**Background**

We design and sell toys to large retail chains, which reopen prices every year. They have asked for a robot with sounds for children from 12 months: a figure that a child poses by hand, pushes along the floor and makes talk. Play must not depend on the sound, because parents leave flat cells in. We mould and assemble plastic toys, with our own toolroom, printing and welding. Our regular suppliers cover metal pressings, turned parts, springs, electronics, textiles, die castings and packaging.

**Goals**

- Head, arms and legs stay where the child puts them. Arms lift at least 120° forward from hanging, and legs at least 75°, so that it can sit.
- Each hand grips and holds a 50 g toy in any arm pose.
- The eyes show four expressions without electricity. A palm push of at most 15 N changes them, and so does a gentle turn by the fingers.
- It rolls when pushed on a hard floor.
- It speaks when its chest is pressed, from replaceable cells at 4.5 V and about 0.1 W mean, for at least 4 hours a set.

**Constraints**

- 40,000 a year.
- Ex-works cost of US$6 or less, with cells, without packaging.
- At most 360 mm high, 200 mm wide and 110 mm deep with the arms hanging; at most 450 g.
- It stands, arms hanging, on a floor that slopes 8° down behind it.
- ISO 8124-1: nothing that fits the 31.7 mm small-parts cylinder may come free, including under a 70 N pull on any part that can be gripped.
- It survives drops from 1.4 m.
- The cells can be reached only with a tool, and the cover's screws stay with the cover.

The designer's answer:

**What the brief asks of the joints**

The claw's far edge will be about 88 mm from the shoulder. A 50 g toy there needs 0.05 × 9.81 × 0.088 = 0.043 N m, and the arm's own 17 g adds under 0.01. A leg of about 48 g held level needs at most 0.048 × 9.81 × 0.095 = 0.045 N m. The 70 N pull, not play, sizes most fastenings.

**Dividing the body**

1. **One seam plane.** Head, torso and legs are front and rear shells that meet on y = 0, which also holds the neck, eye, shoulder and hip axes. Neck and hips are then laid in half bores and closed in. A left-right split would put a seam down the face, and the hip axes would stand square to it, so the legs would need snaps.

2. **PP shells, 1.5 mm thick.** ABS is stiffer, but about 16% heavier and dearer. PP is tough in a drop and springs without cracking, which the joints use. The cost aim decides for PP. The price is creep, which the clamped joints must allow for.

3. **Single-piece arms.** A two-shell arm would add two mouldings and more screws. Each arm is one moulding, open toward the body, where the shoulder covers its barrel.

**Four expressions without a motor**

4. **A drum.** A picture disc behind each eye would need four 20 × 25 mm pictures round its centre and so be at least 64 mm across; two collide at the eyes' 52 mm spacing. One drum with two bands of 54 mm diameter gives each picture 54π/4 = 42 mm of circumference. Its two halves come from one mould. They are ABS, because PP can't be solvent-cemented. ABS also takes ink without pretreatment: one half is pad-printed with happy and sleepy eyes, the other with surprised and cross ones, in black on the white plastic. The seam runs midway between pictures.

5. **Ears as knobs.** The ears are pinned in the drum and turn it directly. A 70 N pull on an ear shears two 2.8 mm pins: 70 / (2 × 6.16) = 5.7 MPa, low for ABS, which bears roughly 0.6 × 40 = 24 MPa in shear.

6. **Plunger and pawl.** A yellow block in the crown moves 14.5 mm and pushes one of four ratchet teeth, turning the drum an estimated 87°. A 0.3 mm stainless leaf in a four-notch cam pulls it home from about 38° either side. At rest the pawl's tip is √(5.3² + 9.6²) = 10.97 mm from the axis and the teeth reach 10.5, so the ears turn both ways.

7. **Keeping the plunger in.** Ledges reach 1.1 mm under the crown. A hard pull may spring the head's seam open further than that, so four catches reach 1.7 mm under the crown sideways, where an opening seam doesn't widen the slot.

**Joints that hold a pose**

8. **Neck and hips: the torso is the clamp.** Rubber friction rings would add parts. Instead, 17 mm journals lie between the torso halves with the seam still open, 0.3 mm at the neck and 0.8 at the hips, and screws draw the shells down. A 22 mm flange behind the wall holds each journal. The two hip journals leave only 3.5 mm between their ends, so their screw sits 14 mm above the axis. Estimated torque is 0.17 N m at the neck and 0.28 at a hip when new, and 0.09 and 0.15 after creep.

9. **Shoulders: clicks.** A clamp that creeps is a poor holder of a load, so the arm's barrel has 60 flutes, 6° apart, for a tongue on the torso. The tongue rests unloaded and takes no set. It gives an estimated 0.09 N m against the 0.05 needed. A 37.6 mm spigot takes tilt. A split 11 mm peg snaps through the arm with 1.0 mm of overlap, and should let go at about 220 N.

10. **Claws.** Half of each ring is fixed to the arm. The green jaw turns through 69° on a 4 mm PP rivet that is hot-staked, so it can't be undone. Ridges under its lugs click every 22.5°. A 50 g toy at the jaw's tip, 52 mm from the pivot, needs 0.026 N m against an estimated 0.03.

**Standing, sitting and rolling**

11. Two 18 mm rollers lie in a sole tray under each foot, 45 mm apart. The shell clears the floor by 1.2 mm. The rear rollers are only 4 mm behind the seam, so a pad at each heel reaches back to 28 mm, 0.3 mm off the floor. A flat behind each thigh is the seat, and a notch under the waist lets the legs swing 84° forward.

**Sound and its cells**

12. **Three LR44 cells.** Three AAA cells side by side are 31.5 mm high; with the 28 mm speaker that makes 59.5 mm before any wall, and the unit would run from the neck's journal into the belt. LR44 cells keep it to 43 × 50.3 mm. They are more dangerous if swallowed, so their lid hooks in at the bottom and has two captive M2.5 screws in brass inserts.

13. **Chest button.** It closes a rubber key after 1.2 mm and stops on the sound case at 1.8, so a blow doesn't reach the board. Its return spring is the same as the plunger's. Two short leads run from board to speaker, and no wire crosses a joint.

**Making**

- Shells: moulded PP, drawn to front and rear with about 1° draft. Fronts carry a 1.3 mm lip and the bosses for the seam's screws; rears carry the screw wells. Most ribs are 0.75 mm at the free edge, and the wall is thinned at most front boss roots against sink.
- Arms, jaws, ears, goggles, plunger, button, rivets, soles, wheels: moulded PP. Ear and jaw need one side pin each.
- Drum halves, sound case, cell holder, lid: moulded ABS, to which the speaker's glue also holds. The lid is tapped, and the drum halves are pad-printed, two expressions on each.
- Leaf: stamped 301 stainless. Contacts: stamped phosphor bronze. Springs: coiled and zinc-plated. Label: die-cut PET. Board: FR4.
- Bought: speaker, key, cells, inserts, lid screws, seventeen 2.9 × 9.5 and three 2.2 × 6.5 screws.

**Assembly and service**

1. Put wheels in the soles and close the legs round them. Rivet the jaws to the arms.
2. Lay the ears in one drum half and cement on one with the other print.
3. Screw the leaf into the head rear. Set the plunger's spring on its shelf, hold the plunger under the crown, add the drum, then close with the face and its goggles.
4. Build the sound unit and screw it into the torso rear.
5. Lay button, spring, head and legs in the torso front, fit the back and drive five screws.
6. Press on the arms and stick on the label.

Only the cell lid is opened in service.

**Check against the brief**

Two changes called for below aren't in the model yet: it still has the jaw's clicks, without the spring and wider wrist, and the LR44 cells with the 28 mm speaker.

- Size: met; 320 of 360 mm high, 172 of 200 over the jaw rivets, about 94 of 110 deep from toe studs to back. The wider wrist may add up to 14 mm a side.
- Mass: met by estimate, 360 g, or 389 g with AAA cells, of the 450 g allowed.
- Arms 120°: met, about 145° before the claw meets an ear; all round with the head turned aside. Legs 75°: met, 84°.
- 50 g in the hand: not met. The claw holds only a toy that its ring closes round, where shoulder and jaw suffice on estimated torques; to be tested. The jaw has the smaller margin, and its tips pinch with only 0.03 / 0.052 = 0.6 N, where a friction of 0.3 asks for 0.49 / (2 × 0.3) = 0.82 N, so any other toy will slip. Between clicks, which lie 20 mm apart at the tips, only friction holds the jaw, and the pinch is weaker still. Before release, a spring in a wider wrist must take the clicks' place and close the jaw with about 0.08 N m at any opening, since a toy with a friction of only 0.2 needs 0.49 / (2 × 0.2) × 0.052 = 0.064 N m; the arm must then be held while the jaw is opened, and the jaw won't stay open by itself. The spring's wire and coils, and the room for them in the wrist, have to be worked out.
- Pose after creep: to be tested.
- Four expressions: met; each of the drum's four positions brings up its own printed picture. A 25 mm window shows 54 × asin(12.5 / 27) = 26 mm of the drum's circumference, and the pictures are 42 mm apart, so no neighbour shows. The model leaves the drum blank. Push of 15 N: about 10 N estimated; to be tested. Turn by the fingers: about 0.04 N m at the ears, estimated; to be tested.
- Rolling: to be tested with AAA cells, which move the centre of mass toward the rear rollers; if it comes to lie behind them, the heel pads drag and the rollers must move back.
- 8° slope: about 10° estimated; to be tested with AAA cells, which lie some 19 mm behind the seam and move the centre of mass back by about 29 × 19 / 389 = 1.4 mm; at a height of roughly 150 mm that costs 0.5°. Seated, it tips back sooner, and a hard press on the plunger needs a hand behind it. Whether it sits unaided on a level floor is to be tested too; if it tips, the flats behind the thighs must reach further back.
- Speech at a press of the chest: to be tested. With flat cells, joints, eyes and wheels work as before.
- 4.5 V, 0.1 W: met by estimate, 4.5 × 0.023 A = 0.10 W.
- 4 hours: not met by estimate. 120 mAh / 23 mA = 5.2 h nominal, but small cells give less at this drain, probably half at best, or 2.6 h. Before release, three AAA cells must take their place, with a smaller speaker to make room; the unit's layout and loudness have to be worked out, and the robot gains about 29 g.
- 70 N pull, small parts and 1.4 m drop: to be tested.
- Cell access: met; a screwdriver is needed and the screws stay in the lid.
- US$6: not costed; parts with AAA cells and jaw springs, labour, and the moulds' share at 40,000 a year have to be added up before release. PP, single-piece arms, like drum halves, a shared spring and no motor serve it; 22 moulded shapes work against it.
- Slight sink may show over some bosses; where the first mouldings have it, the wall at the boss root must be thinned further.

design.py (build123d, millimetres) builds the pieces and their assembly, and ends with product, the parts list, where each made piece names the folder of its shop programs. Its other words: bodies: what moves as one, the first standing still; joins: how the copies of a body hold; joints: a tree, each at 0 in the pose drawn; holds_by: the pair that keeps a setting, or hand, or load; flexible: thin and springy; stops: copies that meet at the end of a range; followers: pushed along until they touch; rolls: how it runs on the floor; springs: their two ends; cables: drawn only; order: each copy with the way it comes from, and how far; show: about six seconds of the product at work; along: threaded on before the wire is fixed; pushed: stays until it is moved on; bends: pressed aside as the other moves; limbs: a latch, tab or flap that bends as part of its piece; yearly: how many are made in a year; spec: the ratings, loads, sizes and flows of such a product; turn: leaves its place by turning; tools: tool points with their payload. Part 1 of 2:

FILE: design.py
import functools
import math
from bisect import bisect
from itertools import accumulate

from build123d import *

# A toddler's robot, posed by hand. It faces -y; its left hand is at +x. Head, torso and legs are moulded
# shells that meet on the plane y = 0, which also holds the neck, eye, shoulder and hip axes.
# A sculpted body is a list of rows: station, from, to, depth to the front, depth to the rear, fullness (and that of the rear, if it differs).
# An outline is a list of corners: u, v, radius.

WALL = 1.5  # of all shells
DRAFT, RIB_DRAFT = 1, 0.55
SLOPE, RIB_SLOPE = math.tan(math.radians(DRAFT)), math.tan(math.radians(RIB_DRAFT))
GAP = 0.3  # between mouldings that move on each other
PLAY, GRIP = 0.15, 3  # on the diameter of a locating post, and the length of a seat without draft
RIB = 0.75  # at its free edge
ROOT_WALL, ROOT_RING = 1.1, 1.2  # against sink, the wall is thinned under a front boss and in a ring round it
LIP_H, LIP_T = 1.3, 0.72  # round the seam of each front shell
FRONT, REAR = -1, 1
HEIGHT = 320
EYE_Z, NECK_Z, SHOULDER_Z, BUTTON_Z, HIP_Z = 255, 200.5, 176.5, 163, 95
LEFT_ARM_ANGLE, RIGHT_ARM_ANGLE = -60, -66  # from hanging straight down
HIP_SWING = (-84, 99)  # forward, to sit, and back; both end where the leg meets the waist

# The torso is a split clamp on the journals of neck and hips. Its halves lie on them with the seam still open by a gap over the width
# CLAMP_W, and the screws beside them draw their bosses home against the spring of the shells
JOURNAL_D, JOURNAL_L, FLANGE_D, FLANGE_T, SEAT_DEEP = 17, 12, 22, 1.8, 10.5
CLAMP_W, NECK_GAP, NECK_DRAW, HIP_GAP, HIP_DRAW = 80, 0.3, 0.3, 0.8, 1.1

# Bosses for pan-head screws for plastics, 2.9 and 2.2 mm
BOSS_D, PILOT_D, CLEAR_D, WELL_D, WELL_FLOOR = 5.8, 2.4, 3.2, 6.2, 2
SMALL_BOSS_D, SMALL_PILOT_D, SMALL_CLEAR_D = 4.6, 1.8, 2.5
HEAD_SCREWS = [(sign * x, y, z) for x, y, z in ((45.5, -15, 283), (44, -15, 227)) for sign in (-1, 1)]  # where boss and well meet
HIP_SCREW, NECK_SCREWS, WAIST_SCREWS = (0, -14, 109), [(-22, -12, 186), (22, -12, 186)], [(-32, -10, 131), (32, -10, 131)]
TORSO_SCREWS = [HIP_SCREW, *NECK_SCREWS, *WAIST_SCREWS]
LEG_SCREWS = [(33, -9, HIP_Z), (42, -15, 37)]

# Head
HEAD_W = 127
SKULL_HALF = [(15, 205, 298.8, 43.5, 33, 3), (28, 207.8, 297.7, 42.3, 32.7, 3), (43, 214.5, 294, 39.3, 31.7, 2.9), (51, 219.5, 290.3, 36.2, 30, 2.8),
              (57, 224.3, 286, 32.3, 27.8, 2.6), (61.5, 229.5, 280.7, 27, 24.7, 2.3), (HEAD_W / 2, 233.5, 276.5, 22, 21.5, 2.1)]
SKULL = [*((-x, *rest) for x, *rest in SKULL_HALF[::-1]), (0, 204, 299.2, 44, 33, 3), *SKULL_HALF]  # along x
CROWN_Z = 302.3
CROWN = [(z, -half, half, deep, deep, 3.8) for z, half, deep in ((292, 21, 16), (299, 19, 14.3), (301.3, 17.5, 13.1), (CROWN_Z, 15.5, 11.5))]  # along z
NECK = [(z, -r, r, r, r, 2) for z, r in ((NECK_Z + GAP, 24.2), (202, 25), (208, 25), (218, 25))]  # along z
GOGGLES_HALF = [(7, -12.3, 4), (13, -24.8, 12), (45.5, -21, 15), (49, 0.5, 45), (46, 21, 14), (17, 26, 11), (7, 15.2, 2.5)]  # from the eye axis
GOGGLES_PROUD, GOGGLES_EDGE, OPENING_EDGE = 1, 2.5, 0.8
GOGGLES_Y, GOGGLES_SCREW_X, TAB_T, TAB_W = -24, 53.5, 2.1, 14
EYE_X, EYE_W, EYE_H, EYE_R, EYE_FLARE = 26, 20, 25, 7, 8  # a window at its bottom, and the degrees by which it opens
EAR_X = HEAD_W / 2 + 0.5
EAR_STEPS = [(39.5, 10, 2), (31, 12.5, 1.2), (22, 14.5, 1.4)]  # diameter, height, edge radius
STEM_D, STEM_X, CROSS_PIN_D, CROSS_PIN_X = 12, 47, 2.8, 52.5  # the ear's journal

# Eye drum, with a quarter turn from one expression to the next
DRUM_D, BAND_W, DRUM_WALL, SHAFT_D, HUB_X = 54, 26, 1.2, 9, 61.2
DRUM_SEAM = 45  # degrees from the line of sight
DRUM_POST_Y, POST_D = 17, 3
DRUM_RIB = 0.95  # two in each band carry the shaft's wall through to the hub's
RATCHET_X, CAM_X, DISC_T = 7.5, -7, 3.9
RATCHET_TIP, RATCHET_ROOT, RATCHET_LAND = 10.5, 4.9, 9  # RATCHET_LAND: degrees
CAM_LOBE = [(10.8, 0, 0.8), (8.1, 18, 8), (5.95, 34, 6), (4.8, 45, 0.6)]  # radius, degrees from the crest, rounding: steep enough to pull the drum home from 38 degrees
LEAF_W, LEAF_T, LEAF_R, LEAF_Y, LEAF_SLOT_W, LEAF_SLOT_L = 9, 0.3, 1.2, 13, 1, 3.6  # LEAF_R: inside its bends
LEAF_FOOT_Z, LEAF_SLOT_Z, LEAF_SCREW_Z, LEAF_ROOT_Z = 211, 214, 220, 224.5
LEAF_LEAN, NOSE_Y, NOSE_TAIL = 5, 5.3, 5  # degrees toward the cam; the nose as it lies in a notch

# Plunger
PLUNGER_W, PLUNGER_D, PLUNGER_WALL, PLUNGER_RIBS = 23.5, 16, 1.5, (311.2, 303.2)
STROKE, SHELF_Z, SHELF_W, SHELF_T = 14.5, 277, 11, 1
GUIDE_X, GUIDE_Z, GUIDE_PLAY, STEM_W, STEM_T, SKIRT_T = 5, 286, 0.2, 7.4, 2, 2.7
LEDGE_W, LEDGE_PROUD, LEDGE_Z = 6, 1.4, CROWN_Z - WALL - 0.2  # they stop it under the crown
CATCH_PROUD, CATCH_H = 2, 3  # at both ends of each skirt: they stay under the crown when a pull springs the head's seam open
PAWL_TIP, PAWL_W, PAWL_T, PAWL_BOW = (-5.3, 264.6), 8, 4, -8.6  # a stiff strut of I section, bowed round the next tooth
PAWL_FOOT = 4.2  # flat, from its tip outward, so that it bears on the end of a tooth and can't slide down the flank
FLEX_Y, FLEX_L, FLEX_T = -6.4, 7, 1  # the short web on which it swings, in line with its tip
SPRING_D, SPRING_WIRE, SPRING_COILS, SPRING_FREE = 9.4, 0.6, 7, 32.5
SPRING_L = PLUNGER_RIBS[-1] - PLUNGER_WALL / 2 - SHELF_Z

# Torso
SHOULDER_X = 55.5
CHEST_HALF = [(20, 130, 196.7, 42.5, 32, 2.9), (34, 131, 195.3, 38, 29.5, 2.8), (42, 133, 193, 31.5, 25.5, 2.6), (47, 138, 190, 24.5, 20.5, 2.4),
              (50.3, 146.5, 186, 16, 14, 2.2), (51.8, 160, 180, 8, 8, 2)]
CHEST = [*((-x, *rest) for x, *rest in CHEST_HALF[::-1]), (0, 130, 197, 44, 33, 2.9), *CHEST_HALF]  # along x
BELLY = [(z, -half, half, front, rear, 2.8) for z, half, front, rear in (
    (80, 40, 5, 5), (81.5, 40, 12, 11), (85, 40.5, 18.5, 16.5), (93, 41.3, 25.5, 22), (105, 42, 31, 26), (118, 43, 34.3, 28), (130, 44.5, 35.8, 29), (150, 46.3, 38, 29.5))]  # along z
SHOULDER = [(x, SHOULDER_Z - r, SHOULDER_Z + r, r, r, 2) for x, r in ((24, 18), (40, 20.3), (53, 21.7), (54.7, 21.5), (SHOULDER_X, 20.5))]  # along x
COLLAR = [(z, -r, r, r, r, 2) for z, r in ((187, 28.5), (197, 27.6), (199.6, 27), (NECK_Z, 25.5))]  # along z
PELVIS_W, WAIST_Z, HIP_CORNER, HIP_EDGE = 27.5, 120.5, 9, 2
BELT_Z, BELT_FALL, BELT_PROUD = 131.5, 11, 1
LABEL_Z, LABEL_Y, LABEL_W, LABEL_H, LABEL_T, LABEL_TILT = 128.5, -37.8, 39, 23.5, 0.2, 5
BREASTPLATE_HALF = [(19.5, 145, 2), (21, 160, 2), (23, 162.5, 2), (23, 183.5, 4)]
YOKE_HALF = [(22.2, 163, 2), (22.2, 182.7, 3.5)]  # the breastplate's upper step
THROAT_HALF = [(11, 181, 2), (17.5, 199, 2)]
CHEVRON = [(0, 184.5, 1), (9.5, 190, 1), (8, 192.5, 1), (0, 188, 1), (-8, 192.5, 1), (-9.5, 190, 1)]
CHEST_PLATES = [[(26, 164, 2), (42, 165.5, 2), (41.5, 179, 8), (35.5, 191, 3), (26, 184, 3)],
                [(25.5, 156.5, 1.5), (32.5, 157.2, 1), (33.5, 155.4, 1), (42, 156.2, 1.5), (42, 162.7, 1.5), (25.5, 161.2, 1.5)],
                [(24, 146.8, 1.5), (31, 147.6, 1), (32, 145.8, 1), (40.5, 147, 1.5), (41.5, 153.2, 1.5), (24, 151.5, 1.5)]]
PLATE_PROUD, YOKE_PROUD, THROAT_PROUD = 1.2, 1.9, 2.1
BUTTON_D, BUTTON_Y, BEZEL_D, BEZEL_Y = 30, -48.5, 36, -46.5
RIDGE_R, RIDGE_W, RIDGE_ARC, RIDGE_H = 10.3, 3.4, 48, 0.9
SLEEVE_Y, BUTTON_TRAVEL, KEY_GAP = -37, 1.8, 0.2  # the sound case ends the stroke
PEG_D, PEG_SLIT, PEG_PLAY, BARB, BARB_X, PEG_X = 11, 3, 0.15, 1.15, 80, 84.2
SPIGOT_R, SPIGOT_X = 18.8, 66  # the journal inside each arm's barrel
CLICKS, CLICK_H, CLICK_FLAT, BARREL_PLAY = 60, 0.7, 0.3, 0.2  # flutes in the barrel
TONGUE_W, TONGUE_T, TONGUE_Y, WINDOW_W = 8.4, 1, 16.9, 11.8  # it rests unloaded in a flute, and so takes no set

# Left leg
FOOT_X, KNEE_X, SOLE_Z = 44, 40, 1.2
THIGH = [(PELVIS_W / 2 + GAP, 81, 108, 14, 14, 2), (15.5, 76.5, 111.5, 20, 18.5, 2.1), (20, 73, 115.5, 24.3, 21, 2.2), (28, 73, 117, 25.2, 21.5, 2.2), (39, 75, 116, 24.8, 21, 2.2),
         (46, 76.5, 112.5, 22.8, 19.3, 2.2), (50.8, 78.5, 107, 18.5, 16, 2.2), (52.6, 82.5, 101.5, 12.5, 11.5, 2.1)]  # along x
HIP_CAP, HIP_CAP_PROUD = (47.5, 62, 83.5, 104.5, 5), 0.5
SEAT, SEAT_Y = (23.5, 42.5, 88, 108.5, 5), 21.8  # a flat behind the thigh, on which it sits
KNEE = [(43.2, 21, 62.5, 30, 17.8, 2.8), (45.5, 17.2, 66.7, 35.3, 22.2, 2.8), (50, 16, 66.5, 36.5, 23, 2.8), (58, 15.2, 64.3, 35.3, 22.8, 2.8),
        (70, 15, 59, 30.3, 21, 2.8), (80, 15.8, 52.3, 23, 17, 2.8), (88, 19, 46, 15, 12, 2.6)]  # along z
KNEE_PANEL_Y, KNEE_PANEL_Z, KNEE_PANEL_DEEP = -11, 58, 1.8
KNEE_NOTCH = [(-8, 53, 2), (8, 53, 2), (14, 61.5, 1), (-14, 61.5, 1)]
KNEE_TAB = [(-4.5, 50, 2), (4.5, 50, 2), (8, 64, 3), (-8, 64, 3)]
SHIN = [(14, 18, 69, 33, 20.5, 3), (30, 18, 67.3, 32.8, 20.3, 3), (44, 18.5, 65, 32, 19.7, 2.9), (52, 20.5, 61, 29, 18, 2.9)]  # along z
FOOT = [(SOLE_Z + 0.3, 13, 75.6, 57.5, 26, 2.55, 2), (10, 13.5, 75, 57, 25.5, 2.55, 2), (17, 14.5, 73.6, 54.5, 23.5, 2.55, 2), (24, 16, 71.2, 48.5, 19.5, 2.5, 2.1),
        (30, 18.7, 67.8, 39.5, 16, 2.4, 2.1), (34, 23, 62, 27, 12, 2.2, 2.1)]  # along z
WELT = [(SOLE_Z, 12.2, 76.4, 58.2, 26.8, 2.55, 2), (3.2, 11.3, 77.3, 59.2, 27.7, 2.55, 2), (10, 11.7, 76.8, 59, 27.3, 2.55, 2), (21, 13.5, 74.8, 56.3, 24.5, 2.55, 2)]  # along z
WELT_Z = 10.2
TOE_CAP_HALF = [(25.3, WELT_Z, 4), (19.3, 17.7, 4)]
STRAP_W, STRAP_PROUD = 18, 1.8
STUD_Z, STUD_R, STUD_H, STUDS = 9, 5.5, 1.8, [(-12, -56.9, -22), (0, -59, 0), (12, -56.9, 22)]  # x from the foot's middle, y, degrees turned outward
WHEEL_D, WHEEL_W, AXLE_D, AXLE_L, WHEEL_YS = 18, 20, 4, 26, (-41, 4)
SOLE_W, SOLE_T, SOLE_END, SOLE_FLANGE_Z = 25, 1.6, 9.3, 4
HEEL_W, HEEL_Y, HEEL_Z = 12, 28, 0.3  # a pad just off the floor, on which it leans back on a slope

# Left arm, hanging straight down: u is the robot's y and v its z, from the shoulder axis; levels are the robot's x
ARM_X0, ARM_X1 = 62.5, 80.3
FLARE_X, FLARE_R = 57, 28  # the open flank widens toward the barrel
BARREL_X0, BARREL_X1, BARREL_D = SHOULDER_X + GAP, 68, 42
BLOCK_X1, BLOCK = 82.5, [(-15, 18.5, 7), (-14, -18, 7), (17, -13.5, 7), (13.5, 17, 7)]
RING_D, RING_X1, PEG_HOLE_D = 19, 84.5, 14
PIVOT, PIVOT_D, PIVOT_W = (11, -37), 9, 20.4
CLAW, CLAW_D, CLAW_BORE, CLAW_TIP = (0, -66.5), 43.5, 22, 224  # the tips meet at this angle about the claw's centre
FOREARM = [(-5, -10, 0), (2, -25, 20), (7.7, -32.5, 6), (8.5, -45.5, 10), (4.3, -59, 0), (13, -63, 0), (17.5, -54, 0), (23.5, -33, 20), (22, -14, 25), (12, 0, 0)]
CUFFS, CUFF_W, CUFF_PROUD, CUFF_LEAN = [(22.5, -36.3), (20.4, -43.8)], 5.5, 0.8, 15  # each rib's end at the back of the wrist
LUG_D, LUG_T, LUG_W, LUG_ROOT = 11.5, 2.3, 6.6, (3.5, -52)
JAW_OPEN, JAW_HEEL_W, JAW_TIP_W = 69, 20.2, 15.6
RIVET_HEAD_D, RIVET_HEAD_H, RIVET_DOT_D = 6.8, 1.1, 3.2
RIVET_D, RIVET_PLAY, RIVET_LIFT = 4, 0.2, 0.5  # RIVET_LIFT: under each head, for the lug to spring
JAW_CLICKS, JAW_CLICK_H = 16, 0.35  # grooves in both ends of the wrist's tube, for a ridge under each lug

# Sound unit, with its key on the button's axis, and its speaker and cells behind a lid in the back; u and v are x and z from its middle
UNIT_W, UNIT_H, UNIT_WALL, UNIT_Y, LID_Y, KEY_V = 43, 50.3, 1.4, 2.5, 26.5, 12
DECK_Y = LID_Y - 2 * UNIT_WALL  # the underside of the cell holder's deck
UNIT_Z, UNIT_LUG_X, UNIT_LUG_Y, UNIT_LUG_W, UNIT_LUG_T = BUTTON_Z - KEY_V, 27.5, 12, 10, 2.6
BOARD_W, BOARD_V, BOARD_R, BOARD_T, BOARD_Y = 39, (-13.5, 23), 2.5, 1.6, 10
BOARD_SCREWS, CASE_WELL_FLOOR = [(-15.5, 4.5), (15.5, 4.5)], 1.6
SPEAKER_V, SPEAKER_Y, GRILLE_D, GRILLE = -7.8, DECK_Y - 0.8, 2.4, [(3.8, 6), (7.4, 12), (11, 18)]  # radius and number of each ring of holes
CELL_D, CELL_H, CELLS, CELL_V, CELL_Y, TROUGH_WALL = 11.6, 5.4, 3, 16, 18.9, 1.2  # IEC LR44, stacked along u
LID_SCREWS, LID_V, LID_TONGUE_US = [(-15.7, CELL_V), (15.7, CELL_V)], -21.5, (12.9, 17.6)  # LID_V: its lower edge
LID_SCREW_D, LID_SCREW_L, LID_NECK_D, LID_THREAD_L = 2.5, 8, 1.8, 3.4  # M2.5; screwed through a tapped hole in the lid, in which the neck then turns free
INSERT_D, INSERT_L, INSERT_Y = 3.5, 4, DECK_Y - 1.8  # the thread backs out into the room above it
CONTACT_T, CONTACT_W, CONTACT_R, CONTACT_TAB, CONTACT_PITCH, CONTACT_HOLE = 0.2, 5, 0.5, 1, 3.2, 1.3
CONTACT_LEG, CONTACT_BRIDGE, CONTACT_ARM, CONTACT_TIP = 12.2, 0.5, 5.2, 1.8
CONTACT_LEAN, CONTACT_LIFT = 14, 25  # degrees out toward the cells, and back at the tip
CONTACT_FOLDS = [(90, CONTACT_BRIDGE), (90 - CONTACT_LEAN, CONTACT_ARM), (CONTACT_LEAN + CONTACT_LIFT, CONTACT_TIP)]  # each bend, and the run after it
LEAD_HOLES, LEAD_HOLE_D = [(-5, -7), (5, -7)], 1


def smooth(rows, count):
    """So many rows at even steps, on curves that pass through the given ones."""
    steps = [math.hypot(b[0] - a[0], max(abs(v - u) for u, v in zip(a[1:4], b[1:4]))) for a, b in zip(rows, rows[1:])]
    rates = [[(v - u) / h for u, v in zip(a, b)] for a, b, h in zip(rows, rows[1:], steps)]
    blend = lambda p, q, g, h: math.copysign(min(abs(v := (p * h + q * g) / (g + h)), 2.5 * abs(p), 2.5 * abs(q)), v)
    slopes = [rates[0], *([blend(p, q, g, h) for p, q in zip(a, b)] for a, b, g, h in zip(rates, rates[1:], steps, steps[1:])), rates[-1]]
    run, out = [0, *accumulate(steps)], []
    for i in range(count):
        k = min(bisect(run, s := run[-1] * i / (count - 1)), len(steps)) - 1
        t, h = (s - run[k]) / steps[k], steps[k]
        out.append([(1 + 2 * t) * (1 - t) ** 2 * a + t * (1 - t) ** 2 * h * p + t * t * (3 - 2 * t) * b + t * t * (t - 1) * h * q
                    for a, b, p, q in zip(rows[k], rows[k + 1], slopes[k], slopes[k + 1])])
    return out


def rolled(rows, inset, ends):
    """The rows that a ball of radius inset leaves as it rolls inside the given ones (outside, if negative), cut short by ends."""
    fine, out, way = smooth(rows, 900), [], math.copysign(1, inset)
    first, last = rows[0][0] + ends, rows[-1][0] - ends
    for k in range(31):
        s = first + (last - first) * (1 - math.cos(math.pi * k / 30)) / 2
        near = [(r, math.sqrt(inset ** 2 - (r[0] - s) ** 2)) for r in fine if abs(r[0] - s) < abs(inset)]
        edges = [sign * way * min(sign * way * r[i] - lift for r, lift in near) for i, sign in ((1, -1), (2, 1), (3, 1))]
        out.append([s, *edges, max(near, key=lambda pair: pair[1])[0][4]])
    return out


def section(row, side, along, past, tilt):
    """Half a superellipse on one side of the seam; it leans in by the draft and starts a little past the seam."""
    station, low, high, depth, power = row
    half, depth, lean = (high - low) / 2, depth + past, 1.3 * SLOPE

    def point(across, out):
        across, out = (low + high) / 2 + across, out - past
        return Vector(across, side * out, station + tilt * out) if along == "z" else Vector(station + tilt * out, side * out, across)

    turns = [k * math.pi / 400 for k in range(401)]
    rise = [depth * math.sin(t) ** (2 / power) if 0 < k < 400 else 0 for k, t in enumerate(turns)]
    fine = [point((half - lean * (r - past)) * math.copysign(abs(math.cos(t)) ** (2 / power), math.cos(t)), r) for t, r in zip(turns, rise)]
    run = [0, *accumulate((b - a).length for a, b in zip(fine, fine[1:]))]
    spots = [(bisect(run, s := run[-1] * k / 12) - 1, s) for k in range(1, 12)]
    points = [fine[0], *(fine[i] + (fine[i + 1] - fine[i]) * ((s - run[i]) / (run[i + 1] - run[i])) for i, s in spots), fine[-1]]
    ways = [(point(-lean, way) - point(0, 0)).normalized() * (run[-1] / 12) for way in (1, -1)]
    return Wire([Edge.make_spline(points, ways, parameters=list(range(13)), scale=False), Edge.make_line(points[-1], points[0])])


def sculpt(rows, side, along, inset=0, past=0.5, proud=0):
    """The front or rear half of a smooth body, lofted through its rows; its flat ends have draft too, and stay where they are if it stands proud."""
    ends, inset = max(inset, 0), inset - proud
    middle, reach = (rows[0][0] + rows[-1][0]) / 2, (rows[-1][0] - rows[0][0]) / 2
    rows = [(*r[:3], r[3], r[5]) if side == FRONT else (*r[:3], r[4], r[-1]) for r in rows]
    rows = smooth(rolled(rows, inset, ends) if inset else rows, 25 if reach > 45 else 15)
    return Solid.make_loft([section(r, side, along, past + 0.11 * inset, 0.7 * SLOPE * (middle - r[0]) / reach) for r in rows])


def outline(corners, inset=0):
    """A closed wire through corners (u, v, radius), drawn in by inset all round."""
    points = [Vector(*c[:2]) for c in corners]
    hand = math.copysign(1, sum(a.cross(b).Z for a, b in zip(points, points[1:] + points[:1])))
    bends = []
    for before, at, after, corner in zip(points[-1:] + points, points, points[1:] + points[:1], corners):
        into, out = (at - before).normalized(), (after - at).normalized()
        turn = math.atan2(into.cross(out).Z, into.dot(out))
        at += Vector(0, 0, hand).cross(into + out).normalized() * (inset / math.cos(turn / 2))
        radius = max(corner[2] - inset * math.copysign(1, turn * hand), 0.3) if corner[2] else 0
        leg = radius * abs(math.tan(turn / 2))
        bends.append((at - into * leg, at + (out - into).normalized() * radius * (1 / math.cos(turn / 2) - 1), at + out * leg))
    edges = []
    for bend, following, corner in zip(bends, bends[1:] + bends[:1], corners):
        if corner[2]:
            edges.append(Edge.make_three_point_arc(*bend))
        edges.append(Edge.make_line(bend[2], following[0]))
    return Wire(edges)


def level(axis, at):
    """The sketch plane square to an axis: (y, z) on x, (x, z) on y, (x, y) on z."""
    return {"x": Plane.YZ.offset(at), "y": Plane.XZ.offset(-at), "z": Plane.XY.offset(at)}[axis]


def drafted(corners, axis, start, end, inset=0, draft=DRAFT):
    """An outline drawn along an axis from start, where it has its size, to end, where the draft has made it smaller."""
    narrowing = abs(end - start) * math.tan(math.radians(draft))
    return Solid.make_loft([level(axis, start) * outline(corners, inset), level(axis, end) * outline(corners, inset + narrowing)], ruled=True)


def turned(corners, axis="z", at=(0, 0, 0), inset=0):
    """A profile of (radius, station, corner radius), turned about an axis through at."""
    profile = Face(Plane.XZ * outline([(*c, 0)[:3] for c in corners], inset))
    place = {"x": Rot(0, 90, 0) * Rot(0, 0, 37), "y": Rot(-90, 0, 0) * Rot(0, 0, 37), "z": Rot(0, 0, 37)}[axis]
    return Pos(*at) * place * Solid.revolve(profile, 360, Axis.Z)


def rod(d, axis, start, end, at=(0, 0, 0), draft=0):
    """A round bar from start, where it has the diameter d, to end."""
    return turned([(0, start), (d / 2, start), (d / 2 - abs(end - start) * math.tan(math.radians(draft)), end), (0, end)], axis, at)


def frame(u0, u1, v0, v1, radius=0):
    return [(u0, v0, radius), (u1, v0, radius), (u1, v1, radius), (u0, v1, radius)]


def flipped(corners):
    return [(-u, v, radius) for u, v, radius in corners[::-1]]


def moved(corners, du, dv):
    return [(u + du, v + dv, radius) for u, v, radius in corners]


def both_sides(corners):
    return corners + flipped(corners)


def on_face(edges, skin):
    """Those edges that lie on the curved face of a sculpted body."""
    face = max(skin.faces(), key=lambda f: abs(f.center().Y))
    return [e for e in edges if face.distance_to(e @ 0.5) < 0.01]


def relief(skin, stencil, radius):
    """What a stencil leaves of a skin, with its edge on that skin rounded."""
    pad = (skin & stencil).solid()
    return pad.fillet(radius, on_face(new_edges(skin, stencil, combined=pad), skin))


def seam_side(side):
    return Keep.TOP if side == FRONT else Keep.BOTTOM


def past_seam(side, at=0):
    """All that lies on the other half's side of the seam."""
    return Solid.make_box(400, 100, 500, Plane((-200, at - 100 * (side == REAR), -50)))


def within(skin, side, inset=WALL - LIP_T):
    """What ribs and bosses may fill: the inside of a half shell, and what lies past its seam."""
    return skin(side, inset) + past_seam(side, 0.4 * side)


def lip(skin, side, room=0.15):
    """The lip that a front shell carries round its seam, or the rebate that takes it in the rear shell."""
    rim = lambda inset: max(skin(FRONT, inset).faces().filter_by(Plane.XZ), key=lambda f: f.area).outer_wire()
    if side == FRONT:
        return Solid.extrude(Face(rim(WALL - LIP_T), [rim(WALL)]), (0, LIP_H, 0))
    return Solid.extrude(Face(rim(WALL - LIP_T - 0.06)).translate((0, -1, 0)), (0, LIP_H + 1 + room, 0))


def boss(at, side, d=BOSS_D, pilot=PILOT_D):
    """A tube from its top at `at` to the wall on that side, with a lead-in for its screw."""
    taper = 40 * RIB_SLOPE
    return turned([(pilot / 2 - taper, 40 * side), (pilot / 2, 0.4 * side), (pilot / 2 + 0.3, 0), (d / 2, 0), (d / 2 + taper, 40 * side)], "y", at)


def root_reliefs(skin, spots, d=BOSS_D):
    return Compound([rod(d + 2 * ROOT_RING, "y", -18, -60, (x, 0, z), RIB_DRAFT) for x, _, z in spots]) & skin(FRONT, ROOT_WALL)


def well(at, wall=0):
    """The hollow in a rear shell down which a screw goes; with a wall, the tube round it, which cups its boss."""
    r, floor = WELL_D / 2 + wall, WELL_FLOOR - 2.7 * wall
    return turned([(0, floor), (r, floor), (r + 40 * SLOPE, 60), (0, 60)], "y", at)


def screw_way(at):
    """The well, the hole in its floor and the cup for the boss."""
    return [well(at), turned([(0, -3), (BOSS_D / 2 + 0.25, -3), (BOSS_D / 2 + 0.1, 0), (CLEAR_D / 2, 0), (CLEAR_D / 2, 3), (0, 3)], "y", at)]


def rib(corners, side, start=0):
    """A rib or shelf along the draw, from its free edge near the seam to the wall on that side."""
    return drafted(corners, "y", side * max(start, 0.5 if side == FRONT else LIP_H + 0.3), 62 * side, draft=-RIB_DRAFT)


@functools.cache
def head_skin(side, inset=0):
    """The outside of a head half, or the face that lies inset under it."""
    with BuildPart() as skin:
        add([sculpt(SKULL, side, "x", inset), sculpt(CROWN, side, "z", inset, 0.8), sculpt(NECK, side, "z", inset, 1.1)])
        split(bisect_by=Plane.XZ, keep=seam_side(side))
    return skin.part


def goggles_outline(inset, start):
    return drafted(moved(both_sides(GOGGLES_HALF), 0, EYE_Z), "y", start, -50, inset - 0.3 + (start - GOGGLES_Y) * -SLOPE)


def goggles_skin(inset=0):
    """The goggles as a solid, or the room that lies inset under their outside and is open to the back."""
    with BuildPart() as skin:
        add(sculpt(SKULL, FRONT, "x", inset - GOGGLES_PROUD) & goggles_outline(inset, GOGGLES_Y + inset))
        for x in (-EYE_X, EYE_X):
            window = frame(x - EYE_W / 2, x + EYE_W / 2, EYE_Z - EYE_H / 2, EYE_Z + EYE_H / 2, EYE_R)
            add(drafted(window, "y", GOGGLES_Y + 4, -50, 0.9 - inset, -EYE_FLARE), mode=Mode.SUBTRACT)
    return skin.part


def hip_room(sign, side, inset=0):
    """The notch under the waist in which a thigh turns."""
    notch = [(PELVIS_W / 2, 70, 0), (70, 70, 0), (70, WAIST_Z, 0), (PELVIS_W / 2, WAIST_Z, HIP_CORNER)]
    return drafted(notch if sign > 0 else flipped(notch), "y", -2 * side, 50 * side, 0.03 - inset, -DRAFT)


LABEL_PLANE = Plane((0, LABEL_Y, LABEL_Z), x_dir=(1, 0, 0), z_dir=(0, -math.cos(math.radians(LABEL_TILT)), -math.sin(math.radians(LABEL_TILT))))


@functools.cache
def torso_skin(side, inset=0):
    """The outside of a torso half without the relief on its chest, or the face that lies inset under it."""
    with BuildPart() as skin:
        add(sculpt(BELLY, side, "z", inset, 0.8))
        belt = [(-3 * side, 70, 0), (45 * side, 70, 0), (45 * side, BELT_Z - 45 * math.tan(math.radians(BELT_FALL)), 0), (-3 * side, BELT_Z + 0.6, 0)]
        proud, stencil = sculpt(BELLY, side, "z", inset, 1.2, BELT_PROUD), drafted(belt, "x", -60, 60, inset, 0)
        add(proud & stencil if inset else relief(proud, stencil, 0.7))
        add([hip_room(sign, side, inset) for sign in (-1, 1)], mode=Mode.SUBTRACT)
        fillet(on_face(skin.edges(Select.NEW), proud), HIP_EDGE - inset)
        add(sculpt(CHEST, side, "x", inset))
        shoulder = sculpt(SHOULDER, side, "x", inset, 1.4)
        add([shoulder, shoulder.mirror(Plane.YZ)])  # they meet the chest in a shallow crease
        add(sculpt(COLLAR, side, "z", inset, 1.7))
        r, end = SPIGOT_R - inset, SPIGOT_X - inset
        spigot = turned([(0, SHOULDER_X - 4), (r + 0.04, SHOULDER_X - 4), (r - 0.1, end + 0.1, max(0.9 - inset, 0)), (0, end + 0.1)], "x", (0, 0, SHOULDER_Z))
        spigot &= drafted(frame(0, end, 0, HEIGHT), "y", -side, 25 * side, draft=0.7)
        add([spigot, spigot.mirror(Plane.YZ)])
        if side == FRONT:  # the flat for the label
            for deep, wider in ((0, 0.8), (9, 3.5)):
                with BuildSketch(LABEL_PLANE.offset(-inset - deep)):
                    Ellipse(LABEL_W / 2 + wider - inset, LABEL_H / 2 + wider - inset)
            loft(ruled=True)
        split(bisect_by=Plane.XZ, keep=seam_side(side))
    return skin.part


def chest_relief():
    """Breastplate, throat, chevron, and the plates and ribs to each side."""
    pad = lambda corners, proud, edge: relief(sculpt(CHEST, FRONT, "x", -proud), drafted(corners, "y", -16, -52, -0.7, 2), edge)
    plates = [pad(corners, PLATE_PROUD, 0.9) for corners in CHEST_PLATES]
    return [pad(both_sides(BREASTPLATE_HALF), PLATE_PROUD + 0.1, 1), pad(both_sides(YOKE_HALF), YOKE_PROUD, 0.6), pad(both_sides(THROAT_HALF), THROAT_PROUD, 1),
            pad(CHEVRON, THROAT_PROUD + 0.5, 0.5), *plates, *(p.mirror(Plane.YZ) for p in plates)]


def chest_hollows():
    """The room behind the wider reliefs, which keeps the wall even."""
    hollow = lambda corners, proud: sculpt(CHEST, FRONT, "x", WALL - proud) & drafted(corners, "y", -18, -52, WALL - 0.7, 2)
    plate = hollow(CHEST_PLATES[0], PLATE_PROUD)
    return [hollow(both_sides(BREASTPLATE_HALF), PLATE_PROUD + 0.1), hollow(both_sides(THROAT_HALF), THROAT_PROUD - 0.1), plate, plate.mirror(Plane.YZ)]


@functools.cache
def leg_skin(side, inset=0):
    """The outside of a half of the left leg without its low relief, or the face that lies inset under it."""
    with BuildPart() as skin:
        add(sculpt(KNEE, side, "z", inset))
        if side == FRONT:  # the sunk panel over the knee
            panel = [(KNEE_PANEL_Y, 95, 0), (KNEE_PANEL_Y, KNEE_PANEL_Z + 0.5, 5), (-50, KNEE_PANEL_Z - 1.5, 0), (-50, 95, 0)]
            recess = drafted(panel, "x", 0, 80, -inset, 0) + drafted(moved(KNEE_NOTCH, KNEE_X, 0), "y", -20, -45, 0.3 - inset, -3)
            longer = [(KNEE[0][0] - 3, *KNEE[0][1:]), *KNEE[1:-1], (KNEE[-1][0] + 3, *KNEE[-1][1:])]
            add(recess - sculpt(longer, side, "z", inset + KNEE_PANEL_DEEP), mode=Mode.SUBTRACT)
        add(sculpt(THIGH, side, "x", inset, 0.8))
        if side == REAR:
            seat = drafted(frame(*SEAT), "y", SEAT_Y - inset, 11, inset, -8)
            add(seat.fillet(2 - inset, seat.edges().group_by(Axis.Y)[-1]))
        add(sculpt(SHIN, side, "z", inset, 1.1))
        add(sculpt(FOOT, side, "z", inset, 1.4))
        split(bisect_by=Plane.XZ, keep=seam_side(side))
    return skin.part


def welt_stencil(side, inset=0):
    welt = both_sides([(45, -5, 0), (45, WELT_Z, 0), *(TOE_CAP_HALF if side == FRONT else [])])
    return drafted(moved(welt, FOOT_X, 0), "y", -3 * side, 65 * side, inset)


def strap_stencil(inset=0):
    return drafted(frame(FOOT_X - STRAP_W / 2, FOOT_X + STRAP_W / 2, 12, 40), "y", -29, -65, inset - 0.5, 2)


def studs(inset=0):
    return [Pos(FOOT_X + x, y, STUD_Z) * Rot(0, 0, turn) * Pos(0, STUD_R - STUD_H, 0) * Solid.make_sphere(STUD_R - inset) for x, y, turn in STUDS]


def leg_relief(side):
    """Hip cap and welt; on the front also the toe cap with its studs, the strap and the knee's tab."""
    cap = relief(Pos(0.7, 0, 0) * sculpt(THIGH, side, "x", -HIP_CAP_PROUD, 1.1), drafted(frame(*HIP_CAP), "y", -3 * side, 30 * side, -0.3, 2), 0.6)
    pads = [cap, relief(sculpt(WELT, side, "z", 0, 0.8), welt_stencil(side), 1)]
    if side == FRONT:
        pads += [relief(sculpt(FOOT, side, "z", -STRAP_PROUD), strap_stencil(), 1.2),
                 relief(sculpt(KNEE, side, "z", -0.4), drafted(moved(KNEE_TAB, KNEE_X, 0), "y", -22, -45, -0.5, 3), 1), *studs()]
    return pads


def leg_hollows(side):
    """The room behind welt, toe cap, strap and studs, which keeps the wall even."""
    above_sole = [(SOLE_Z + 0.8, *WELT[1][1:]), *WELT[2:]]
    hollows = [sculpt(above_sole, side, "z", WALL, 2) & welt_stencil(side, WALL)]
    if side == FRONT:
        hollows += [sculpt(FOOT, side, "z", WALL - STRAP_PROUD) & strap_stencil(WALL), *studs(WALL)]
    return hollows


def sole_outline():
    """Widest at the seam, so that its slot has draft in both halves of the leg."""
    half = SOLE_W / 2
    return both_sides([(half, WHEEL_YS[0] - SOLE_END, 2), (half + 0.55, 0, 0), (half + 0.3, WHEEL_YS[1] + SOLE_END, 2)])


def sole_slot(wider=0, bottom=0):
    return drafted(moved(sole_outline(), FOOT_X, 0), "z", bottom, SOLE_FLANGE_Z + 0.5, -0.1 - wider, 0)


def plunger_slot(wider=0, top=CROWN_Z + 1):
    return drafted(frame(-PLUNGER_W / 2, PLUNGER_W / 2, -PLUNGER_D / 2, PLUNGER_D / 2, 0.5), "z", CROWN_Z - 2.5, top, -GAP - wider, 0)


def post_profile(d, length):
    """A post that locates in its socket at its root and tapers off beyond."""
    r = (d - PLAY) / 2
    return [(r, 0), (r, GRIP - 0.2), (r - 0.15, length - 0.5), (r - 0.45, length), (0, length)]


def socket_profile(d, depth):
    return [(d / 2 + 0.3, 0), (d / 2, 0.4), (d / 2, GRIP), (d / 2 - (depth - GRIP) * SLOPE, depth)]


def journal(axis, face, at=(0, 0, 0)):
    """The neck's or a hip's: a closed tube that enters the torso at face, with a flange behind the wall."""
    r, top, end = JOURNAL_D / 2, face - WALL - 0.35, face - JOURNAL_L
    return turned([(0, end), (1, end), (r, end + 0.15, 0.5), (r, top - FLANGE_T), (FLANGE_D / 2, top - FLANGE_T + 0.1, 0.4), (FLANGE_D / 2, top - 0.1, 0.4), (r, top),
                   (r, face + WALL), (0, face + WALL)], axis, at)


def journal_bore(axis, face, at=(0, 0, 0), wider=0):
    r, floor = JOURNAL_D / 2 - WALL + wider, face - JOURNAL_L + WALL - wider
    return turned([(0, floor), (1, floor), (r, floor + 0.15), (r, face + 4), (0, face + 4)], axis, at)


def journal_seats(wider=0, reach=20):
    """The bores of the torso, of the journals' own size; toward the seam they open out as a lead-in."""
    r = JOURNAL_D / 2 + wider
    mouth = [(r - 0.8, -3.2, 0), (r + 0.5, 0, 0), (r - 0.8, 3.2, 0)]
    neck = rod(2 * r, "z", NECK_Z - JOURNAL_L, NECK_Z + reach) + drafted(both_sides(mouth), "z", NECK_Z - JOURNAL_L, NECK_Z + reach, draft=0)
    return [neck, Pos(0, 0, HIP_Z) * Rot(0, 90, 0) * (rod(2 * r, "z", -reach, reach) + drafted(both_sides(mouth), "z", -reach, reach, draft=0))]


def on_claw(radius, angle):
    return CLAW[0] + radius * math.cos(math.radians(angle)), CLAW[1] + radius * math.sin(math.radians(angle))


def arm_slab(inset, start, end):
    """Upper arm, forearm and the fixed half of the claw, drawn in by inset, between two levels."""
    opening = [(*CLAW, 0), (*on_claw(50, 48), 0), (*on_claw(50, 135), 0), (*on_claw(50, CLAW_TIP), 0)]
    with BuildPart() as slab:
        add(rod(CLAW_D - 2 * inset, "z", start, end, (*CLAW, 0), DRAFT))
        add(drafted(opening, "z", start - 1, end + 1, SLOPE - inset, -DRAFT), mode=Mode.SUBTRACT)
        add(drafted(FOREARM, "z", start, end, inset))
        add(rod(CLAW_BORE + 2 * (inset - SLOPE), "z", start - 1, end + 1, (*CLAW, 0), -DRAFT), mode=Mode.SUBTRACT)
    return slab.part


def arm_skin():
    with BuildPart() as skin:
        add(arm_slab(0, ARM_X0, ARM_X1))
        fillet(skin.edges().group_by(Axis.Z)[-1], 1.6)
        for y, z in CUFFS:
            with BuildPart(mode=Mode.PRIVATE) as cuff:
                add(drafted(frame(-12, CUFF_PROUD, -CUFF_W / 2, CUFF_W / 2, 2), "z", ARM_X0 + 0.3, ARM_X1 + CUFF_PROUD))
                fillet(cuff.edges().group_by(Axis.Z)[-1], 1.4)
            add(Pos(y, z) * Rot(0, 0, -CUFF_LEAN) * cuff.part)
        r = BARREL_D / 2
        add(drafted(FOREARM, "z", ARM_X0, FLARE_X) & turned([(0, FLARE_X), (r + 0.5, FLARE_X), (FLARE_R, ARM_X0), (0, ARM_X0)]))
        add(turned([(0, BARREL_X0), (r - 0.1, BARREL_X0, 0.6), (r, ARM_X0), (r - 0.4, BARREL_X1, 1.5), (0, BARREL_X1)]))
        with BuildPart(mode=Mode.PRIVATE) as block:
            add(drafted(BLOCK, "z", BARREL_X1 - 3, BLOCK_X1, 0, 3))
            fillet(block.edges().group_by(Axis.Z)[-1], 2.5)
        add(block.part)
        add(turned([(0, BLOCK_X1 - 1), (RING_D / 2 + 0.4, BLOCK_X1 - 1), (RING_D / 2, RING_X1, 1.2), (0, RING_X1)]))
        add(rod(PIVOT_D, "z", ARM_X - PIVOT_W / 2, ARM_X + PIVOT_W / 2, (*PIVOT, 0), 0.5))
    return skin.part


def flutes():
    """The inside of an arm's barrel: grooves with flanks of 45 degrees between flat lands."""
    land = SPIGOT_R + BARREL_PLAY
    groove = [(land, -CLICK_H - CLICK_FLAT / 2), (land + CLICK_H, -CLICK_FLAT / 2), (land + CLICK_H, CLICK_FLAT / 2), (land, CLICK_H + CLICK_FLAT / 2)]
    return [polar(r, 360 * k / CLICKS + math.degrees(aside / r)) for k in range(CLICKS) for r, aside in groove]


@functools.cache
def make_left_arm():
    """Open toward the body: a fluted barrel that turns on the shoulder's spigot, an eye for the peg's barbs, and a tube for the jaw's rivet."""
    ceiling, r, wall = ARM_X1 - WALL, BARREL_D / 2 - WALL, WALL - (ARM_X0 - BARREL_X0) * SLOPE
    eye, eye_x = PEG_D / 2 + PEG_PLAY, BARB_X - 3.5
    with BuildPart(mode=Mode.PRIVATE) as room:
        add(arm_slab(wall, BARREL_X0, ceiling))
        add([Pos(y, z) * Rot(0, 0, -CUFF_LEAN) * drafted(frame(-11, CUFF_PROUD, -CUFF_W / 2, CUFF_W / 2, 2), "z", BARREL_X0, ceiling + CUFF_PROUD, wall) for y, z in CUFFS])
        taper = 30 * SLOPE
        add(turned([(r - 0.8, BARREL_X0), (r + WALL - 0.2, BARREL_X0), (r + WALL - 0.2 + taper, BARREL_X0 + 30), (r - 0.8 - taper, BARREL_X0 + 30)]), mode=Mode.SUBTRACT)
        add(rod(PIVOT_D - 0.8, "z", 50, 90, (*PIVOT, 0), -RIB_DRAFT), mode=Mode.SUBTRACT)
        add(drafted(flutes(), "z", BARREL_X0 - 1, BARREL_X1 - WALL, draft=RIB_DRAFT))
        add(turned([(0, BARREL_X0 - 1), (r + 0.3, BARREL_X0 - 1), (r + 0.25, BARREL_X0 + 0.4), (r - 0.8, BARREL_X0 + 2.4), (0, BARREL_X0 + 2.4)]))
        add(drafted(BLOCK, "z", BARREL_X1 - 3, BLOCK_X1 - WALL, WALL + 0.4, 3))
        add(rod(PEG_HOLE_D + 2.4, "z", eye_x, BLOCK_X1, draft=-DRAFT), mode=Mode.SUBTRACT)
    with BuildPart() as arm:
        add(arm_skin())
        add(room.part, mode=Mode.SUBTRACT)
        add(turned([(0, eye_x - 1), (eye + 1.6, eye_x - 1), (eye, BARB_X - 1.5), (eye, BARB_X), (PEG_HOLE_D / 2, BARB_X), (PEG_HOLE_D / 2 + 0.1, RING_X1 + 1), (0, RING_X1 + 1)]), mode=Mode.SUBTRACT)
        r = (RIVET_D + RIVET_PLAY) / 2
        bore = [(0, LUG_Z), (r + 0.4, LUG_Z), (r + 0.1, LUG_Z - 0.6), (r, GRIP / 2)]
        add(turned([*bore, *((u, -v) for u, v in bore[::-1])], "z", (*PIVOT, ARM_X)), mode=Mode.SUBTRACT)
        for k in range(JAW_CLICKS // 2):
            groove = LUG_PLANE.location * Rot(0, 0, 360 * k / JAW_CLICKS) * jaw_ridge(0.03, PIVOT_D / 2 + 0.1)
            add([Pos(0, 0, ARM_X) * groove, Pos(0, 0, ARM_X) * groove.mirror(Plane.XY)], mode=Mode.SUBTRACT)
    return arm.part


def make_right_arm():
    return other_hand(make_left_arm(), Plane.XY)


ARM_X = (ARM_X0 + ARM_X1) / 2
LUG_Z = PIVOT_W / 2
RIVET_Z = LUG_Z + LUG_T + RIVET_LIFT
LUG_PLANE = Plane((*PIVOT, 0), x_dir=(PIVOT[0] - LUG_ROOT[0], PIVOT[1] - LUG_ROOT[1], 0), z_dir=(0, 0, 1))  # the jaw's own frame: x along the lugs, y along the mould's pull
LUG_L = math.dist(PIVOT, LUG_ROOT)


def jaw_width(inset):
    """Narrowing from heel to tip, with draft."""
    heel, tip = (on_jaw(*CLAW)[0] + way * (CLAW_D / 2 + 1) for way in (1, -1))
    across = lambda half: outline([(-30, -half - 30 * SLOPE, 0), (30, -half + 30 * SLOPE, 0), (30, half - 30 * SLOPE, 0), (-30, half + 30 * SLOPE, 0)])
    return Solid.make_loft([level("x", x) * across(wide / 2 - inset) for x, wide in ((tip, JAW_TIP_W), (heel, JAW_HEEL_W))], ruled=True)


def on_jaw(u, v):
    """A point of the arm's outline in the jaw's own frame."""
    return tuple(LUG_PLANE.to_local_coords(Vector(u, v)))[:2]


def jaw_ridge(wider, reach):
    """Across the pivot, along the pull of the jaw's mould, with flanks of 45 degrees."""
    crest, half = LUG_Z - JAW_CLICK_H - wider, JAW_CLICK_H + wider + 0.15
    return drafted([(0, crest, 0), (half, crest + half, 0), (-half, crest + half, 0)], "y", -reach, reach, draft=0)

def make_jaw():
    """A hollow half ring with two lugs, which turn on the rivet and click on the wrist."""
    (y0, z0, _), (y1, z1, _), centre = *FOREARM[3:5], (*on_jaw(*CLAW), 0)
    kept = [CLAW, (y1 - 0.5, z1), (y0 - 0.5, z0), (y0 - 0.5, PIVOT[1]), (-40, PIVOT[1]), on_claw(40, CLAW_TIP - 0.1)]
    top, fall, half = LUG_Z + LUG_T, 10 * SLOPE, LUG_W / 2
    strap = [(0, -half, 0), (0, half, 0), (5 - LUG_L, half, 6), (-LUG_L - 3.2, half + 1.5, 2), (-LUG_L - 2.2, 0.6 - half, 2)]
    ring = rod(CLAW_D, "z", -JAW_HEEL_W, JAW_HEEL_W, centre)
    with BuildPart(mode=Mode.PRIVATE) as lug:
        with BuildSketch(Plane.XY.offset(LUG_Z)):
            Circle(LUG_D / 2)
            add(Face(outline(strap)))
        extrude(amount=LUG_T)
        fillet(lug.edges().group_by(Axis.Z)[-1], 1)
        flanks = [(0, LUG_Z + 0.01, 0), (10, LUG_Z + fall, 0), (10, top - fall, 0), (0, top - 0.01, 0), (-10, top - fall, 0), (-10, LUG_Z + fall, 0)]
        add(drafted(flanks, "x", -30, 10, draft=0), mode=Mode.INTERSECT)
        add(jaw_ridge(0, PIVOT_D / 2))
        add(rod(RIVET_D + RIVET_PLAY, "z", 0, top + 1), mode=Mode.SUBTRACT)
    foot = drafted(strap, "z", LUG_Z - 2, LUG_Z + 0.5, 0.05, 0) & rod(CLAW_D - 0.2, "z", 0, top, centre)
    with BuildPart() as jaw:
        add(ring & jaw_width(0))
        fillet([e for e in jaw.edges() if e.geom_type != GeomType.LINE], 2)
        add([foot, foot.mirror(Plane.XY)])
        add(drafted([(*on_jaw(*point), 0) for point in kept], "z", -JAW_HEEL_W, JAW_HEEL_W, draft=0), mode=Mode.INTERSECT)
        add(rod(CLAW_D - 2 * WALL, "z", -JAW_HEEL_W, JAW_HEEL_W, centre) & jaw_width(WALL), mode=Mode.SUBTRACT)
        add([lug.part, lug.part.mirror(Plane.XY)])
        add(rod(CLAW_BORE, "z", -JAW_HEEL_W, JAW_HEEL_W, centre), mode=Mode.SUBTRACT)
    return jaw.part


def rivet_head():
    r, dot, top = RIVET_HEAD_D / 2, RIVET_DOT_D / 2, RIVET_Z + RIVET_HEAD_H
    return turned([(0, RIVET_Z), (r, RIVET_Z), (r - 0.15, top - 0.05, 0.5), (dot, top), (dot - 0.3, top + 0.5, 0.4), (0, top + 0.5)])


def make_jaw_rivet():
    """Through both lugs and the wrist; a hot punch forms its inner head like the moulded outer one, with the jaw set between two clicks."""
    with BuildPart() as rivet:
        add([rod(RIVET_D, "z", 0, RIVET_Z), rivet_head()])
        mirror(about=Plane.XY)
    return rivet.part


def ear_skin(inset=0):
    corners, foot = [(0, -2 * inset)], -2 * inset
    for d, height, edge in EAR_STEPS:
        corners += [(d / 2 + 0.15 - inset, foot), (d / 2 - 0.15 - inset, height - inset, 0 if inset else edge)]
        foot = height - inset
    return turned([*corners, (0, foot)])


def head_shell(side):
    """What both head halves have: wall, lip, neck journal, ear seats, and two ribs that guide the plunger."""
    foot = GUIDE_Z if side == FRONT else SHELF_Z - SHELF_T / 2
    guides = [rib(frame(x - RIB / 2, x + RIB / 2, foot, CROWN_Z), side, PLUNGER_D / 2 + GUIDE_PLAY) for x in (-GUIDE_X, GUIDE_X)]
    with BuildPart() as shell:
        add(head_skin(side))
        add(journal("z", NECK_Z) - past_seam(side))
        add(head_skin(side, WALL), mode=Mode.SUBTRACT)
        add(lip(head_skin, side), mode=Mode.ADD if side == FRONT else Mode.SUBTRACT)
        add(journal_bore("z", NECK_Z), mode=Mode.SUBTRACT)
        add(rod(STEM_D + 2 * GAP, "x", -70, 70, (0, 0, EYE_Z)), mode=Mode.SUBTRACT)
        add(Compound(guides) & within(head_skin, side))
        add(plunger_slot(), mode=Mode.SUBTRACT)
    return shell.part


def make_head_front():
    """With the opening for the goggles, and bosses for them and for the rear half."""
    with BuildPart() as head:
        add(head_shell(FRONT))
        add(goggles_outline(-GAP, GOGGLES_Y), mode=Mode.SUBTRACT)
        fillet(on_face(head.edges(Select.NEW), sculpt(SKULL, FRONT, "x")), OPENING_EDGE)
        add(root_reliefs(head_skin, HEAD_SCREWS), mode=Mode.SUBTRACT)
        bosses = [boss(at, FRONT) for at in HEAD_SCREWS]
        bosses += [boss((x, GOGGLES_Y - TAB_T, EYE_Z), FRONT, SMALL_BOSS_D, SMALL_PILOT_D) for x in (-GOGGLES_SCREW_X, GOGGLES_SCREW_X)]
        add(Compound(bosses) & within(head_skin, FRONT))
    return head.part


def make_head_rear():
    # the screw wells, the seat for the detent leaf
    seat, top, slot, slot_end = LEAF_Y + LEAF_T, SHELF_Z - 0.1, STEM_T / 2 + GUIDE_PLAY, STEM_W / 2 + GUIDE_PLAY
    with BuildPart(mode=Mode.PRIVATE) as shelf:
        add(drafted(frame(-SHELF_W / 2 - 0.3, SHELF_W / 2 + 0.3, top - SHELF_T, top), "y", -SPRING_D / 2 - 0.1, 40, draft=-RIB_DRAFT))
        add(drafted(both_sides([(slot + 1.2, -6, 0), (slot + 0.1, -3.5, 0), (slot, slot_end, 0.5)]), "z", top - 3, top + 3, draft=0), mode=Mode.SUBTRACT)
        add(rib(frame(-RIB / 2, RIB / 2, top - 6, top - SHELF_T / 2), REAR, slot_end + 0.1))
    with BuildPart() as head:
        add(head_shell(REAR))
        add(shelf.part & within(head_skin, REAR))
        leaf_boss = boss((CAM_X, seat, LEAF_SCREW_Z), REAR, SMALL_BOSS_D, SMALL_PILOT_D)
        blade = rib(frame(CAM_X - RIB / 2, CAM_X + RIB / 2, LEAF_SLOT_Z - 1.2, LEAF_SCREW_Z - 1.8), REAR, seat - 2)  # it keys the leaf by its slot
        blade -= drafted(frame(CAM_X - 2, CAM_X + 2, LEAF_SLOT_Z + 1.2, LEAF_SCREW_Z), "y", seat - 3, seat + 0.05, draft=0)
        add(Compound([blade + leaf_boss, *(well(at, 1.3) for at in HEAD_SCREWS)]) & within(head_skin, REAR))
        add([way for at in HEAD_SCREWS for way in screw_way(at)], mode=Mode.SUBTRACT)
    return head.part


def make_goggles():
    """A hollow mask with two deep windows, which end 1 mm off the drum, and a screw tab on each side."""
    with BuildPart() as goggles:
        add(goggles_skin())
        fillet(min(goggles.faces(), key=lambda f: f.center().Y).edges(), GOGGLES_EDGE)
        tab = frame(GOGGLES_SCREW_X - 8, GOGGLES_SCREW_X + 3.2, EYE_Z - TAB_W / 2, EYE_Z + TAB_W / 2, 2.5)
        add([drafted(corners, "y", GOGGLES_Y, GOGGLES_Y - TAB_T) for corners in (tab, flipped(tab))])
        add(goggles_skin(WALL), mode=Mode.SUBTRACT)
        for sign in (-1, 1):
            add(rod(DRUM_D + 2, "x", sign * (EYE_X - BAND_W / 2 - 1), sign * (EYE_X + BAND_W / 2 + 1), (0, 0, EYE_Z)), mode=Mode.SUBTRACT)
            add(rod(SMALL_CLEAR_D, "y", GOGGLES_Y + 1, GOGGLES_Y - 3, (sign * GOGGLES_SCREW_X, 0, EYE_Z)), mode=Mode.SUBTRACT)
    return goggles.part


def ear_stem(clearance=0):
    """Along z from the ear's top step, narrowing toward its end in the drum."""
    top = EAR_STEPS[-1][1] - 1
    return rod(STEM_D + 0.4 + 2 * clearance, "z", top, STEM_X - EAR_X - clearance, draft=0.5)


def make_ear():
    """A stepped cup on a hollow stem, whose cross hole takes the drum's pins."""
    with BuildPart() as ear:
        add(ear_skin())
        add(ear_skin(WALL), mode=Mode.SUBTRACT)
        add(ear_stem())
        chamfer(ear.edges().group_by(Axis.Z)[0], 0.4)
        add(rod(STEM_D - 2.6, "z", STEM_X - EAR_X - 1, EAR_STEPS[-1][1] - WALL, draft=RIB_DRAFT), mode=Mode.SUBTRACT)
        add(rod(CROSS_PIN_D + 0.1, "x", -10, 10, (0, 0, CROSS_PIN_X - EAR_X)), mode=Mode.SUBTRACT)
    return ear.part


def polar(radius, angle, corner=0):
    return radius * math.cos(math.radians(angle)), radius * math.sin(math.radians(angle)), corner


def drum_skin(inset=0):
    """Both eye bands on their shaft, above the drum's seam and a little past it."""
    with BuildPart() as skin:
        for x in (-EYE_X, EYE_X):
            add(rod(DRUM_D - 2 * inset, "x", x - 20, x + 20) & drafted(frame(x - BAND_W / 2, x + BAND_W / 2, -40, 40), "z", -1 - inset, 40, inset))
        add(rod(SHAFT_D - 2 * inset, "x", -EYE_X, EYE_X))
    return skin.part


def drum_disc(corners, x):
    return drafted(corners, "x", x - 3, x + 3, draft=0) & drafted(frame(x - DISC_T / 2, x + DISC_T / 2, -20, 20), "z", -1, 20)


def make_drum_half():
    """Half of the eye bands, ratchet, cam and hubs; two alike, located by posts, are cemented round the ears' stems."""
    ratchet = [polar(r, quarter + a) for quarter in range(0, 360, 90) for r, a in ((RATCHET_ROOT, 0.5), (RATCHET_TIP, 0.5), (RATCHET_TIP, RATCHET_LAND))]
    lobe = CAM_LOBE + [(r, 90 - a, corner) for r, a, corner in CAM_LOBE[-2:0:-1]]
    cam = [polar(r, quarter + a, corner) for quarter in range(0, 360, 90) for r, a, corner in lobe]
    with BuildPart() as drum:
        add(drum_skin())
        add([drum_disc(ratchet, RATCHET_X), drum_disc(cam, CAM_X)])
        add([rod(STEM_D + 3.2, "x", sign * (EYE_X + BAND_W / 2 - 1), sign * HUB_X) for sign in (-1, 1)])
        split(bisect_by=Plane.XY, keep=Keep.TOP)
        add(drum_skin(DRUM_WALL), mode=Mode.SUBTRACT)
        for sign in (-1, 1):
            add(Pos(sign * EAR_X, 0, 0) * Rot(0, 90 * sign, 0) * ear_stem(0.05), mode=Mode.SUBTRACT)
            add(rod(STEM_D - 1, "x", sign * EYE_X, sign * (STEM_X + 1)), mode=Mode.SUBTRACT)
            add(turned([(0, 3.6), (CROSS_PIN_D / 2 - 0.4, 3.6), (CROSS_PIN_D / 2, 4.2), (CROSS_PIN_D / 2, 6.8), (0, 6.8)], "z", (sign * CROSS_PIN_X, 0, 0)))
            post = turned([(0, 30), (1.7 + 30 * RIB_SLOPE, 30), (1.7, 0), *((r, -z) for r, z in post_profile(POST_D, 5))], "z", (sign * EYE_X, DRUM_POST_Y, 0))
            socket = turned([*socket_profile(POST_D, 30), (2.6 + 30 * RIB_SLOPE, 30), (2.6, 0)], "z", (sign * EYE_X, -DRUM_POST_Y, 0))
            add(Compound([post, socket]) & rod(DRUM_D - 1, "x", -50, 50))
        ends = (EYE_X - BAND_W / 2, (SHAFT_D - DRUM_WALL) / 2), (EYE_X + BAND_W / 2, STEM_D / 2 + DRUM_RIB / 2)
        ribs = [[(sign * x, side * (y + way * DRUM_RIB / 2), 0) for way in (-1, 1) for x, y in ends[::way]] for sign in (-1, 1) for side in (-1, 1)]
        add(Compound([drafted(corners, "z", 0, DRUM_D / 2, draft=-RIB_DRAFT) for corners in ribs]) & drum_skin(DRUM_WALL / 2))
    return drum.part


def leaf_corners():
    """The middle of the strip: foot, root, knee, the apex of its square nose, and its tail."""
    foot, lean = LEAF_Y + LEAF_T / 2, math.tan(math.radians(LEAF_LEAN))
    apex = NOSE_Y + LEAF_T / 2 - (LEAF_R + LEAF_T / 2) * (math.sqrt(2) - 1)
    reach = (foot - apex - (EYE_Z - LEAF_ROOT_Z) * lean) / (1 - lean)
    return [(foot, LEAF_FOOT_Z), (foot, LEAF_ROOT_Z), (apex + reach, EYE_Z - reach), (apex, EYE_Z), (apex + NOSE_TAIL, EYE_Z + NOSE_TAIL)]


def make_detent_leaf():
    with BuildPart() as leaf:
        with BuildSketch(level("x", CAM_X)):
            with BuildLine():
                FilletPolyline(leaf_corners(), radius=LEAF_R + LEAF_T / 2)
            trace(line_width=LEAF_T)
        extrude(amount=LEAF_W / 2, both=True)
        with BuildSketch(level("y", LEAF_Y)):
            with Locations((CAM_X, LEAF_SCREW_Z)):
                Circle(SMALL_CLEAR_D / 2)
            with Locations((CAM_X, LEAF_SLOT_Z)):
                SlotOverall(LEAF_SLOT_L, LEAF_SLOT_W, rotation=90)
        extrude(amount=1, both=True, mode=Mode.SUBTRACT)
    return leaf.part
